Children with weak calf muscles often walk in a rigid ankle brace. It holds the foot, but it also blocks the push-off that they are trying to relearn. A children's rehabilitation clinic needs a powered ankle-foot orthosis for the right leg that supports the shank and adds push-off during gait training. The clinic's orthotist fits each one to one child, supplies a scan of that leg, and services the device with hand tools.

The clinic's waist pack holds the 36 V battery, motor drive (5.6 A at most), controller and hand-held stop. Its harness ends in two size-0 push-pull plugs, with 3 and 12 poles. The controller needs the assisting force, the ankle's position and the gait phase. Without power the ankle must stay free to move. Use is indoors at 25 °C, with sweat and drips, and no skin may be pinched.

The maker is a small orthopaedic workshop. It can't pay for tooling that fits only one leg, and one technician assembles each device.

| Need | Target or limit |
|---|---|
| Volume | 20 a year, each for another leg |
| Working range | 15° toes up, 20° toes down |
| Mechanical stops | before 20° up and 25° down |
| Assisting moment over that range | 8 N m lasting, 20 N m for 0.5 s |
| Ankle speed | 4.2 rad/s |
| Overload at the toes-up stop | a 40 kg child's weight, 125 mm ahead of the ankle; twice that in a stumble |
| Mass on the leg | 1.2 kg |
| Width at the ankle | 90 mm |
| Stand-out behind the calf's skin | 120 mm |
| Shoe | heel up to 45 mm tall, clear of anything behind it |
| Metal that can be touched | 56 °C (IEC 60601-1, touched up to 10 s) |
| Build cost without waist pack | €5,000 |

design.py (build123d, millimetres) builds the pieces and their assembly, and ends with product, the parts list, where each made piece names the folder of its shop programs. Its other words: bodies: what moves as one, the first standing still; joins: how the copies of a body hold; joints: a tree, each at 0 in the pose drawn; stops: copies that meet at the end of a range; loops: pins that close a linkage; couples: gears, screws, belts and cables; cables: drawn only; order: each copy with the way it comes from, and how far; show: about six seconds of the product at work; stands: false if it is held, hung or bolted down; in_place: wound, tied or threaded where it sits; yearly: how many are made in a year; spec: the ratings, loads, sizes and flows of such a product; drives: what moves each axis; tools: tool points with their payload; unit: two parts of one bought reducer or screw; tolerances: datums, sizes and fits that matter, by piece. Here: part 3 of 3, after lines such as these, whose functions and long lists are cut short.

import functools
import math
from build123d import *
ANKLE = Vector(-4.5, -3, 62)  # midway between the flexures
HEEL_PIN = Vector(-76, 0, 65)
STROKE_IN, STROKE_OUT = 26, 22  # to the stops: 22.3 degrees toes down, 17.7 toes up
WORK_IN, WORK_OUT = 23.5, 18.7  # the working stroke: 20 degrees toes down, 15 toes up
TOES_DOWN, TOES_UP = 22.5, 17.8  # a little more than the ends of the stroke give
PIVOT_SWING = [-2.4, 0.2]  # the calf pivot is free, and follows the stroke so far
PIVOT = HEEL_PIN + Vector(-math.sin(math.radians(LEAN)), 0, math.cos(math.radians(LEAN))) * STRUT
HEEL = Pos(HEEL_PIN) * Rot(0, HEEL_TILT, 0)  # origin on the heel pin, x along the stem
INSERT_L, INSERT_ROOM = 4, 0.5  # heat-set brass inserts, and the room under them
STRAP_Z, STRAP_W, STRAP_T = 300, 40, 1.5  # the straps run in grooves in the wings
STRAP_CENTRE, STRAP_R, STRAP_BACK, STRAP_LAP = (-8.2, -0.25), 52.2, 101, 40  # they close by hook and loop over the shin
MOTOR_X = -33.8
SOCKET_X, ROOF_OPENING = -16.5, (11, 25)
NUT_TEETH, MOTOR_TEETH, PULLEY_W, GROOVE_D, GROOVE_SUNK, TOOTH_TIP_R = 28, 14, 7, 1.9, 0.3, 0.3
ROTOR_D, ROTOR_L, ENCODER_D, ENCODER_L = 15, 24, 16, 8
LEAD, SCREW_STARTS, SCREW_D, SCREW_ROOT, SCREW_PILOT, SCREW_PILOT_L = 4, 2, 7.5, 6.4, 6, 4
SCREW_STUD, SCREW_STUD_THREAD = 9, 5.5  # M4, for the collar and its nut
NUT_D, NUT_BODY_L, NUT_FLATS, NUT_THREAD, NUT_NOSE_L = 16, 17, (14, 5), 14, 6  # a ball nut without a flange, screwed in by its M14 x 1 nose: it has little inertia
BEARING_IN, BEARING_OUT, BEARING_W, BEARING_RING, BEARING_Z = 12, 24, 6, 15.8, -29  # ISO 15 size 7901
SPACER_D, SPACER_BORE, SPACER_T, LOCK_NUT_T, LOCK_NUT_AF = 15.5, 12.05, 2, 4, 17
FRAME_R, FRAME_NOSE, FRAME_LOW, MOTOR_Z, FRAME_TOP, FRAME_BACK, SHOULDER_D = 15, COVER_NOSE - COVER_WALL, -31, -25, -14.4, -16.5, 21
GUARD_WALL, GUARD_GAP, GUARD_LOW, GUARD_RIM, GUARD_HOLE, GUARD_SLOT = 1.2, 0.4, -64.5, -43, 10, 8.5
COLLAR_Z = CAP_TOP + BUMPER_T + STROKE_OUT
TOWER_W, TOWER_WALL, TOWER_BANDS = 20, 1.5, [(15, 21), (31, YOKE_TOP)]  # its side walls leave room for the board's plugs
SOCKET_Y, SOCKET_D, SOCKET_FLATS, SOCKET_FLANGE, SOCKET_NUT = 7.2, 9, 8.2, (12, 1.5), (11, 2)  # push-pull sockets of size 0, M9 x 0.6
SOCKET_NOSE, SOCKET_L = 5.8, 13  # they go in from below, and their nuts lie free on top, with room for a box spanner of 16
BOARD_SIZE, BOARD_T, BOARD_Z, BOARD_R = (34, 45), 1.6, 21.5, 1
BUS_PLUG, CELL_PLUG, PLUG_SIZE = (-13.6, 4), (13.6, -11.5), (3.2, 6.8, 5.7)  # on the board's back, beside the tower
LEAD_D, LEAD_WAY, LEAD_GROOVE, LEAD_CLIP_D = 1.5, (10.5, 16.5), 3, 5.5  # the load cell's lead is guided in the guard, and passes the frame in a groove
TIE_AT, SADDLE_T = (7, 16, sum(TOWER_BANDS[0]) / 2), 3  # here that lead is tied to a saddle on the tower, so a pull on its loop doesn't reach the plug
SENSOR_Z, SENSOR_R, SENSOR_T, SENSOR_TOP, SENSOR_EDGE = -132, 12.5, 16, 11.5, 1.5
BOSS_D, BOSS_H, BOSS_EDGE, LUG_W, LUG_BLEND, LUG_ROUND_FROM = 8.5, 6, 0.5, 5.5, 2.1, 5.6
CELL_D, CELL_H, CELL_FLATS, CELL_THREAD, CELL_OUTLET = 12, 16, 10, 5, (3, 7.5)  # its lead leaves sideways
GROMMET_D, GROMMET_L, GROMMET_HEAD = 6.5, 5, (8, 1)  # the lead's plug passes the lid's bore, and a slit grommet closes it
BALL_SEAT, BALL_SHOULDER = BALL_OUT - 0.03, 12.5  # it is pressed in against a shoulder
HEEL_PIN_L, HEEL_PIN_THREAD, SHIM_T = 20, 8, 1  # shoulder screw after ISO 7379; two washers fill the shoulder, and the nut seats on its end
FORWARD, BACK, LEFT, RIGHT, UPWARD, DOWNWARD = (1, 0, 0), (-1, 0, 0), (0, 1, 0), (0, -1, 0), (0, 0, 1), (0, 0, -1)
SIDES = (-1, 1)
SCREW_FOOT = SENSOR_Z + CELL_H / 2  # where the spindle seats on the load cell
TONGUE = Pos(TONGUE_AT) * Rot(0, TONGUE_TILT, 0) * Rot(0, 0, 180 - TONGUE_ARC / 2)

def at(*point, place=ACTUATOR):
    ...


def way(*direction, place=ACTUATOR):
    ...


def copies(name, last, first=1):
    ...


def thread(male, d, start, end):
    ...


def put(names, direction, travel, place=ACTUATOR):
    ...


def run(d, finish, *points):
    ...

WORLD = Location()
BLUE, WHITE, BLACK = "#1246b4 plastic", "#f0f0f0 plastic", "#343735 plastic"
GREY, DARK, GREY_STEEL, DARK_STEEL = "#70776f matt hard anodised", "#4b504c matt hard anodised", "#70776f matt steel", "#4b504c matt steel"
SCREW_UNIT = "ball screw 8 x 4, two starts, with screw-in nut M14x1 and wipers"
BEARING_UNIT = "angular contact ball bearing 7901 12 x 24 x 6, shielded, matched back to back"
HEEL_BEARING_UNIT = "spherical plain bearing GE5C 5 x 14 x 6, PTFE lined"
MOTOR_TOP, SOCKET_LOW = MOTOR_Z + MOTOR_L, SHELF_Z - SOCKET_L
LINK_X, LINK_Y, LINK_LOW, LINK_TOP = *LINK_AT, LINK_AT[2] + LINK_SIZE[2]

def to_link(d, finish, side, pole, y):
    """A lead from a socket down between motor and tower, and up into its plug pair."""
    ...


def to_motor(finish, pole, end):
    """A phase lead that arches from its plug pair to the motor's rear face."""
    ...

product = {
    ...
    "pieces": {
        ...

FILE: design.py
        "Ball screw spindle": {"bought": SCREW_UNIT, "material": "steel", "finish": GREY_STEEL, "grams": 43,
                               "threads": [thread(True, 4, [0, 0, SCREW_STUD], [0, 0, SCREW_STUD - SCREW_STUD_THREAD]),
                                           thread(True, 5, [0, 0, SCREW_FOOT - COLLAR_Z - CELL_THREAD], [0, 0, SCREW_FOOT - COLLAR_Z])]},
        "Ball nut": {"bought": SCREW_UNIT, "material": "steel", "finish": "steel", "grams": 25,  # 5 N m, with thread lock
                     "threads": [thread(True, NUT_THREAD, [0, 0, NUT_NOSE_L], [0, 0, 0])]},
        "Bearing outer ring": {"bought": BEARING_UNIT, "material": "steel", "finish": "steel", "grams": 7},
        "Bearing inner ring": {"bought": BEARING_UNIT, "material": "steel", "finish": "steel", "grams": 4},
        "Lock nut": {"bought": "thin nut M12x1, 17 across flats, with thread lock", "material": "steel", "finish": "steel", "grams": 4,
                     "threads": [thread(False, 12, [0, 0, 0], [0, 0, LOCK_NUT_T])]},
        # The wearer's weight on the toes-up stop puts 700 N through the cell, and twice that in a stumble.
        "Load cell": {"bought": "miniature in-line load cell 2 kN, tension and compression, 1 kOhm bridge, M5 both ends, side lead", "material": "stainless steel",
                      "finish": "stainless steel", "grams": 10, "threads": [thread(False, 5, [0, 0, end * CELL_H / 2], [0, 0, end * (CELL_H / 2 - CELL_THREAD - 0.7)]) for end in SIDES]},
        "Lead grommet": {"bought": "slit grommet for a 6.5 mm hole and a 1.5 mm lead", "material": "rubber", "finish": "black rubber", "grams": 0.3},
        "Lead tie": {"bought": "cable tie 2.5 x 100, 80 N", "material": "PA6", "finish": BLACK, "grams": 0.1},  # drawn to 20 N with a tie gun
        "Heel bearing race": {"bought": HEEL_BEARING_UNIT, "material": "steel", "finish": GREY_STEEL, "grams": 2.5},
        "Heel bearing ball": {"bought": HEEL_BEARING_UNIT, "material": "steel", "finish": GREY_STEEL, "grams": 2},
        **{name: {"bought": f"keyed push-pull panel socket size 0, back-mounted, IP68, {rating}, with leads", "material": "brass", "finish": DARK_STEEL, "grams": 6,
                  "threads": [thread(True, SOCKET_D, [0, 0, SOCKET_NOSE], [0, 0, 0])]}
           for name, rating in (("Power socket", "3 poles, 8 A lasting"), ("Signal socket", "12 poles, 1.5 A"))},

        "Socket nut": {"bought": "panel nut M9x0.6, 11 across flats", "material": "brass", "finish": DARK_STEEL, "grams": 0.7,
                       "threads": [thread(False, SOCKET_D, [0, 0, 0], [0, 0, SOCKET_NUT[1]])]},
        "Motor plug": {"bought": "keyed wire-to-wire plug pair MR30, 3 poles, 15 A", "material": "PA6", "finish": BLACK, "grams": 2.5},
        "Encoder plug": {"bought": "keyed wire-to-wire plug pair, 1.25 mm pitch, 8 poles, 1 A", "material": "PA6", "finish": BLACK, "grams": 1},
        "Bus plug": {"bought": "Molex PicoBlade 4-pole header with plug", "material": "PA6", "finish": "#d8d2c0 plastic", "grams": 0.3},
        "Load cell plug": {"bought": "Molex PicoBlade 4-pole header with plug", "material": "PA6", "finish": "#d8d2c0 plastic", "grams": 0.3},
        "Heel pin": {"bought": "shoulder screw ISO 7379 5 x 20, M4, class 12.9, zinc flake", "material": "steel", "finish": GREY_STEEL, "grams": 5.5,
                     "threads": [thread(True, 4, [0, 0, -HEEL_PIN_L], [0, 0, -HEEL_PIN_L - HEEL_PIN_THREAD])]},
        "Heel shim": {"bought": "ISO7089 M5", "finish": GREY_STEEL}, "Heel washer": {"bought": "ISO7089 M4", "finish": GREY_STEEL},
        "Heel nut": {"bought": "ISO10511 M4", "finish": GREY_STEEL},
        "Magnet": {"bought": "MAGNET 3x2"}, "Collar nut": {"bought": "ISO4032 M4"},  # 2 N m, with thread lock
        "Shell insert": {"bought": "headed heat-set insert M4 x 4, body 5.6, head 8", "material": "brass", "finish": "brass", "grams": 0.6,
                         "threads": [thread(False, 4, [0, 0, 0], [0, 0, -INSERT_L])]},
        "Tower insert": {"bought": "INSERT M3x4"},
        # Every screw that goes into metal is coated with a locking patch, and the heel nut has its nylon ring.
        "Shell screw": {"bought": "ISO10642 M4x8", "finish": "stainless steel"},  # 1 N m
        "Blade screw": {"bought": "ISO10642 M4x8", "finish": "stainless steel"},  # 0.5 N m
        "Fork screw": {"bought": "ISO10642 M3x18", "finish": "zinc steel"},  # 1.1 N m
        "Cap screw": {"bought": "ISO7380 M3x16"}, "Guard screw": {"bought": "ISO4762 M3x20"},
        "Motor screw": {"bought": "ISO4762 M3x10"}, "Cover screw": {"bought": "ISO7380 M3x8"}, "Board screw": {"bought": "ISO4762 M2x8"},
        "Set screw": {"bought": "ISO4026 M2.5x4", "finish": "blackened steel"}, "Pulley set screw": {"bought": "ISO4026 M3x4", "finish": "blackened steel"},
    },
    "bodies": {
        "foot": ["Foot shell-1"],
        "calf": ["Calf shell-1", "Tongue-1", *copies("Flexure calf end", 2), "Shell insert-2", "Flexure nut-2", "Shell screw-2", "Shell screw-4",
                 "Hook strap-1", "Loop strap-1", *copies("Strap end", 2), "Shin pad-1",
                 "Adapter pad-1", "Fork-1", "Calf plate-1", *copies("Fork screw", 4), "Calf pad-1", *copies("Pivot pin", 2), *copies("Set screw", 5, 4)],
        "actuator": ["Frame-1", *copies("Pivot bush", 2), *copies("Bearing outer ring", 2), "Bearing cap-1", *copies("Cap screw", 4), "Motor stator-1", "Motor encoder-1",
                     *copies("Motor screw", 4), "Toothed belt-1", "Belt guard-1", *copies("Guard screw", 2), *copies("Bumper", 2), "Stop yoke-1", "Sensor tower-1",
                     *copies("Tower insert", 2), "Sensor board-1", "Bus plug-1", "Load cell plug-1", *copies("Board screw", 2), "Power socket-1", "Signal socket-1",
                     *copies("Socket nut", 2), "Motor plug-1", "Encoder plug-1", "Lead tie-1", "Lattice cover-1", *copies("Cover screw", 4)],
        "strut": ["Ball screw spindle-1", "Stop collar-1", "Collar nut-1", "Magnet-1", *copies("Set screw", 3), "Sensor housing-1", "Load cell-1", "Sensor lid-1",
                  "Lead grommet-1", "Push rod-1", "Knuckle-1", "Heel bearing race-1"],
        "nut": ["Nut pulley-1", *copies("Bearing inner ring", 2), "Bearing spacer-1", "Lock nut-1", "Ball nut-1", "Set screw-6"],
        "rotor": ["Motor rotor-1", "Motor pulley-1", "Pulley set screw-1"],
    },
    "joins": [
        # The inserts are melted in and hold by their knurls
        ["Shell insert-1", "Foot shell-1", "press"], ["Shell insert-2", "Calf shell-1", "press"],
        *[[insert, "Sensor tower-1", "press"] for insert in copies("Tower insert", 2)],
        ["Flexure nut-1", "Flexure foot end-2", "press"], ["Flexure nut-2", "Flexure calf end-2", "press"],
        ["Heel bearing race-1", "Knuckle-1", "press"], ["Lead grommet-1", "Sensor lid-1", "press"],
        # The lid is bedded in silicone, which seals it and lets go for service.
        ["Sensor lid-1", "Sensor housing-1", "glue"], ["Magnet-1", "Stop collar-1", "glue"], ["Bumper-1", "Bearing cap-1", "glue"], ["Bumper-2", "Stop yoke-1", "glue"],
        # The blade is bedded in epoxy, which fills its pocket so that it can't rock, and holds the rim cap.
        ["Heel bracket-1", "Foot shell-1", "glue"], ["Rim cap-1", "Heel bracket-1", "glue"],
        # The pads are self-adhesive, and peel off for the screws and strap ends beneath.
        ["Calf pad-1", "Calf shell-1", "glue"], ["Heel pad-1", "Foot shell-1", "glue"], ["Tongue-1", "Calf shell-1", "glue"],
        ["Strap end-1", "Loop strap-1", "sew"], ["Strap end-2", "Hook strap-1", "sew"], ["Shin pad-1", "Hook strap-1", "glue"],
        # Thread lock. These threads carry no torque in use: the yoke takes the screw's 0.25 N m at the collar.
        ["Ball screw spindle-1", "Load cell-1", "glue"], ["Push rod-1", "Load cell-1", "glue"], ["Push rod-1", "Knuckle-1", "glue"],
        ["Bus plug-1", "Sensor board-1", "solder"], ["Load cell plug-1", "Sensor board-1", "solder"], ["Lead tie-1", "Sensor tower-1", "tie"],
    ],
    "joints": [
        # The ankle has no pin: the flexures bend about this line
        {"name": "ankle", "type": "hinge", "on": "foot", "moves": "calf", "at": tuple(ANKLE), "axis": LEFT, "range": [-TOES_DOWN, TOES_UP]},
        {"name": "calf pivot", "type": "hinge", "on": "calf", "moves": "actuator", "at": tuple(PIVOT), "axis": LEFT, "range": PIVOT_SWING},
        {"name": "stroke", "type": "slide", "on": "actuator", "moves": "strut", "at": tuple(PIVOT), "axis": way(*UPWARD), "range": [-STROKE_OUT, STROKE_IN]},
        {"name": "nut", "type": "hinge", "on": "actuator", "moves": "nut", "at": at(0, 0, BEARING_Z + BEARING_W), "axis": way(*UPWARD)},
        {"name": "motor", "type": "hinge", "on": "actuator", "moves": "rotor", "at": at(MOTOR_X, 0, MOTOR_Z), "axis": way(*UPWARD)},
    ],
    "loops": [{"between": ["strut", "foot"], "type": "ball", "at": tuple(HEEL_PIN), "axis": LEFT}],
    "stops": [{"joint": "stroke", "at": -STROKE_OUT, "between": ["Stop collar-1", "Bumper-1"]}, {"joint": "stroke", "at": STROKE_IN, "between": ["Stop collar-1", "Bumper-2"]}],
    "couples": [{"follows": "nut", "drive": "stroke", "ratio": -360 / LEAD, "between": ["Ball nut-1", "Ball screw spindle-1"], "unit": True},
                {"follows": "motor", "drive": "nut", "ratio": NUT_TEETH / MOTOR_TEETH, "between": ["Motor pulley-1", "Nut pulley-1"], "belt": "Toothed belt-1"}],
    # 60 mN m (2 A) x 28/14 x 2 pi / 4 mm at 85% gives 160 N lasting (11.3 N m at the ankle, 9.9 toes down); 4.1 A gives 330 N (23 and 20 N m).
    # Heat at 160 N: 3.5 W in the warm winding and 1 W in the iron. Motor and frame, joined by thermal paste, shed it at 6.5 K/W: 54 C in air of 25 C.
    # Inertia: nut group, belt and rotor are 18 kg at the strut. Reaching 300 mm/s (9,000 rpm, 4.2 rad/s) in 70 ms takes 77 N, and the reversal at toe-off
    # 120 N; the drive's limit of 5.6 A gives these on top of the 330 N, to which the load cell holds the strut.
    "drives": [{"joint": "stroke", "by": ["Motor stator-1", "Motor rotor-1"], "rated": 160, "peak": 330, "speed": 300, "brake": False}],
    "tools": [{"on": "Calf shell-1", "at": (*STRAP_CENTRE, STRAP_Z + STRAP_W / 2), "payload_kg": 3}],
    # Supply, servo drive, controller and stop button are in a waist pack, which is left out; its harness ends at the two sockets.
    #   36 V, 2 A lasting, 5.6 A peak: battery (2.7 Ah), 10 A fuse, normally closed stop button, servo drive, power socket, three 0.5 mm2 PTFE wires,
    #     motor plug, motor. No brake. The drive cuts the current back after 0.5 s at peak, and when the thermistor on the motor's case passes 56 C
    #     (IEC 60601-1, for metal that is touched up to 10 s). It ramps its speed down by the encoder, to stand at the ends of the working stroke.
    #   5 V, 0.1 A: from the servo drive on poles 1 and 2 of the signal socket; it feeds the board (red and black wires), and by the grey ribbon and the
    #     encoder plug the motor's Hall sensors (poles 3 to 5), encoder (6 and 7) and thermistor (8).
    #   3.3 V, 0.05 A: the board's regulator; it feeds controller, inertial sensor, the three Hall sensors and the load cell (grey lead).
    #   Force, gait and end of travel go to the controller over CAN, poles 9 and 10 (yellow and green wires).
    # The ribbon holds eight cores, and the load cell's lead four; that lead hangs in a slack loop on the far side of the spindle
    "cables": [
        *[lead for colour, pole, end in (("red rubber", -3.3, (-27.5, 9.5)), ("black rubber", 0, (-30, 11)), ("white rubber", 3.3, (-32.5, 12)))
          for lead in (to_link(1.3, colour, 1, pole, SOCKET_Y), to_motor(colour, pole, end))],
        to_link(1, "grey rubber", -1, 0, SOCKET_Y - 1.5),
        run(1, "grey rubber", ("actuator", (LINK_X, -LINK_Y, LINK_TOP), UPWARD), ("actuator", (LINK_X - 6, -LINK_Y, LINK_TOP + 6), BACK),
            ("actuator", (MOTOR_X + 4, -LINK_Y + 0.5, MOTOR_TOP + 5), (-1, 0.3, -0.3)), ("actuator", (MOTOR_X, 0.2 - ENCODER_D / 2, MOTOR_TOP + 4), LEFT)),
        *[run(0.8, colour, ("actuator", (SOCKET_X + 1 + 0.9 * pole, -SOCKET_Y - 1.5, SOCKET_LOW), DOWNWARD),
              ("actuator", (-12.5, -12.5, 28.6 + 0.9 * pole), (0.8, -0.55, -0.05)),
              *[("actuator", (x, BUS_PLUG[0], BOARD_Z + BUS_PLUG[1] + 1.25 * pole), FORWARD) for x in (-2, TOWER_W / 2 - PLUG_SIZE[2])])
          for pole, colour in ((1.5, "red rubber"), (0.5, "black rubber"), (-0.5, "yellow rubber"), (-1.5, "green rubber"))],
        run(LEAD_D, "grey rubber", *[("strut", (0, y, SENSOR_Z), LEFT) for y in (CELL_OUTLET[1], SENSOR_T / 2 + BOSS_H + GROMMET_HEAD[1])],
            ("strut", (13.5, 27, SENSOR_Z + 3), (0.5, 0.8, 0.3)), ("actuator", (23.5, 43, (SENSOR_Z + GUARD_LOW) / 2 - 10), UPWARD),
            *[("actuator", (*LEAD_WAY, z), UPWARD) for z in (GUARD_LOW - 4, FRAME_TOP)], *[("actuator", (8, LEAD_WAY[1], z), UPWARD) for z in (-2, 7)],
            *[("actuator", (*TIE_AT[:2], z), UPWARD) for z in TOWER_BANDS[0]],
            ("actuator", (2, 16, 26), BACK), *[("actuator", (-3, 15.5, z), DOWNWARD) for z in (21, 16)],
            ("actuator", (TOWER_W / 2 - PLUG_SIZE[2], CELL_PLUG[0], BOARD_Z + CELL_PLUG[1]), FORWARD)),
    ],
    "order": [
        # The outer ankle comes first: the iron and the driver reach it straight through the inner ankle's screw holes.
        {"put": ["Foot shell-1"]}, put("Shell insert-1", LEFT, 15, WORLD), put("Heel bracket-1", UPWARD, 40, HEEL), put(copies("Blade screw", 2), FORWARD, 15, HEEL),
        put("Rim cap-1", UPWARD, 10, HEEL), put("Heel pad-1", FORWARD, 15, HEEL),
        put(["Flexure foot end-1", "Flexure calf end-1"], LEFT, 15, WORLD), put("Shell screw-1", LEFT, 15, WORLD),
        {"group": "calf", "steps": [
            {"put": ["Calf shell-1"]}, put("Shell insert-2", LEFT, 15, WORLD), put("Calf plate-1", FORWARD, 15, WORLD),
            put("Adapter pad-1", BACK, 20), put("Fork-1", BACK, 20), put(copies("Fork screw", 4), FORWARD, 25), put("Tongue-1", DOWNWARD, 40, TONGUE)]},
        put("@calf", UPWARD, 40, WORLD), put("Shell screw-2", LEFT, 15, WORLD),
        {"group": "inner flexure", "steps": [{"put": ["Flexure foot end-2", "Flexure calf end-2"]}, put(copies("Flexure nut", 2), RIGHT, 10, WORLD)]},
        put("@inner flexure", RIGHT, 15, WORLD), put(copies("Shell screw", 4, 3), LEFT, 15, WORLD),
        # Each strap is threaded through its tunnel from behind, with its end already sewn on; the liner then covers both.
        {"put": ["Loop strap-1"], "in_place": "threaded"}, put("Strap end-1", LEFT, 10, WORLD),
        {"put": ["Hook strap-1"], "in_place": "threaded"}, put("Strap end-2", RIGHT, 10, WORLD), put("Shin pad-1", BACK, 10, WORLD),
        put("Calf pad-1", UPWARD, 75, WORLD),
        {"group": "actuator", "steps": [
            {"put": ["Frame-1"]}, put(["Bearing outer ring-1", "Bearing inner ring-1"], UPWARD, 40), put(["Bearing outer ring-2", "Bearing inner ring-2"], UPWARD, 40),
            put("Nut pulley-1", DOWNWARD, 30), put("Bearing spacer-1", UPWARD, 30), put("Lock nut-1", UPWARD, 30), put("Bearing cap-1", UPWARD, 30),
            put("Bumper-1", UPWARD, 20), put(["Motor stator-1", "Motor encoder-1", "Motor rotor-1"], UPWARD, 60),
            put(copies("Motor screw", 4), DOWNWARD, 25),  # left loose until the belt is on, then tightened while the motor is drawn back with 20 N
            put(["Ball nut-1", "Ball screw spindle-1"], DOWNWARD, 75), put("Set screw-6", FORWARD, 10),
            put("Toothed belt-1", DOWNWARD, 95), put("Motor pulley-1", DOWNWARD, 20), put("Pulley set screw-1", BACK, 15),
            {"group": "sensor", "steps": [{"put": ["Sensor housing-1"]}, put("Load cell-1", LEFT, 20), put("Push rod-1", DOWNWARD, 30), put("Set screw-2", RIGHT, 10),
                                          put("Sensor lid-1", LEFT, 10), put("Lead grommet-1", LEFT, 10)]},
            put("@sensor", DOWNWARD, 20),  # the housing is the spanner's grip on the cell
            {"group": "knuckle", "steps": [{"put": ["Knuckle-1"]}, put(["Heel bearing race-1", "Heel bearing ball-1"], RIGHT, 15)]},
            put("@knuckle", DOWNWARD, 15), put("Set screw-3", RIGHT, 10),
            {"group": "collar", "steps": [{"put": ["Stop collar-1"]}, put("Magnet-1", FORWARD, 10)]}, put("@collar", UPWARD, 15), put("Collar nut-1", UPWARD, 10),
            put("Set screw-1", BACK, 8),
            # The yoke's slot and the collar's flanks get PTFE grease, as the spindle does; it is renewed with the cover and tower off.
            {"group": "yoke", "steps": [{"put": ["Stop yoke-1"]}, put("Bumper-2", DOWNWARD, 60)]}, put("@yoke", UPWARD, 45), put(copies("Cap screw", 4), UPWARD, 70),
            {"group": "tower", "steps": [{"put": ["Sensor tower-1"]}, put(copies("Tower insert", 2), FORWARD, 10),
                                         {"put": ["Signal socket-1", "Power socket-1"], "path": [way(0, 0, -6.3), way(-20, 0, 0)]}, put(copies("Socket nut", 2), UPWARD, 15)]},
            put("@tower", UPWARD, 60), put("Motor plug-1", LEFT, 15), put("Encoder plug-1", RIGHT, 15),
            {"group": "board", "steps": [{"put": ["Sensor board-1"]}, put(["Bus plug-1", "Load cell plug-1"], BACK, 10)]}, put("@board", FORWARD, 20),
            put(copies("Board screw", 2), FORWARD, 15), {"put": ["Lead tie-1"], "in_place": "tied"},  # with 100 mm of lead in the slack loop
            put("Lattice cover-1", UPWARD, 125), put(copies("Cover screw", 4), FORWARD, 15),
            {"put": ["Belt guard-1"], "path": [way(0, 0, -42), way(-30, 0, 0)]}, put(copies("Guard screw", 2), DOWNWARD, 45),
            put("Pivot bush-1", RIGHT, 15), put("Pivot bush-2", LEFT, 15)]},
        put("@actuator", BACK, 50), put("Pivot pin-1", RIGHT, 15), put("Pivot pin-2", LEFT, 15), put(copies("Set screw", 5, 4), DOWNWARD, 10),
        put("Heel pin-1", LEFT, 32), put("Heel shim-1", RIGHT, 12), put("Heel shim-2", RIGHT, 12), put("Heel washer-1", RIGHT, 12), put("Heel nut-1", RIGHT, 12),
    ],
    "show": [{"move": {"stroke": 8}, "seconds": 0.8}, {"move": {"stroke": -WORK_OUT}, "seconds": 1.8}, {"move": {"stroke": WORK_IN}, "seconds": 1.6},
             {"move": {"stroke": 0}, "seconds": 1.6}],
    "stands": False,
    "spec": {"grams": 1000, "volts": 36, "watts": 100,
             "work": [{"drive": "stroke", "by": "motor", "out": "ankle", "travel": 35, "newtons": 8000, "rated": 160}],  # 8 N m lasting
             # 500 N both ways in the strut; 700 N when a child of 40 kg stands on the toes-up stop; the peak's 23 N m is 90 N at the cuff
             "loads": [{"joint": "stroke", "newtons": 500}, {"on": "Knuckle-1", "newtons": 500, "way": way(*UPWARD), "at": tuple(HEEL_PIN)},
                       {"on": "Knuckle-1", "newtons": 700, "way": way(*DOWNWARD), "at": tuple(HEEL_PIN)},
                       {"on": "Calf shell-1", "newtons": 90, "way": FORWARD, "at": (*STRAP_CENTRE, STRAP_Z + STRAP_W / 2)}]},
    "tolerances": {"Frame": {"general": "ISO 2768-mK", "features": [{"at": [0, 0, BEARING_Z + BEARING_W], "d": BEARING_OUT, "size": "H7", "ra": 0.8}]},
                   "Nut pulley": {"general": "ISO 2768-mK", "features": [{"at": [0, 0, BEARING_Z + BEARING_W], "d": BEARING_IN, "size": "js6", "ra": 0.8}]},
                   "Knuckle": {"general": "ISO 2768-mK", "features": [{"at": [0, 0, 0], "d": BALL_SEAT, "size": [0, 0.018], "ra": 0.8}]}},
}
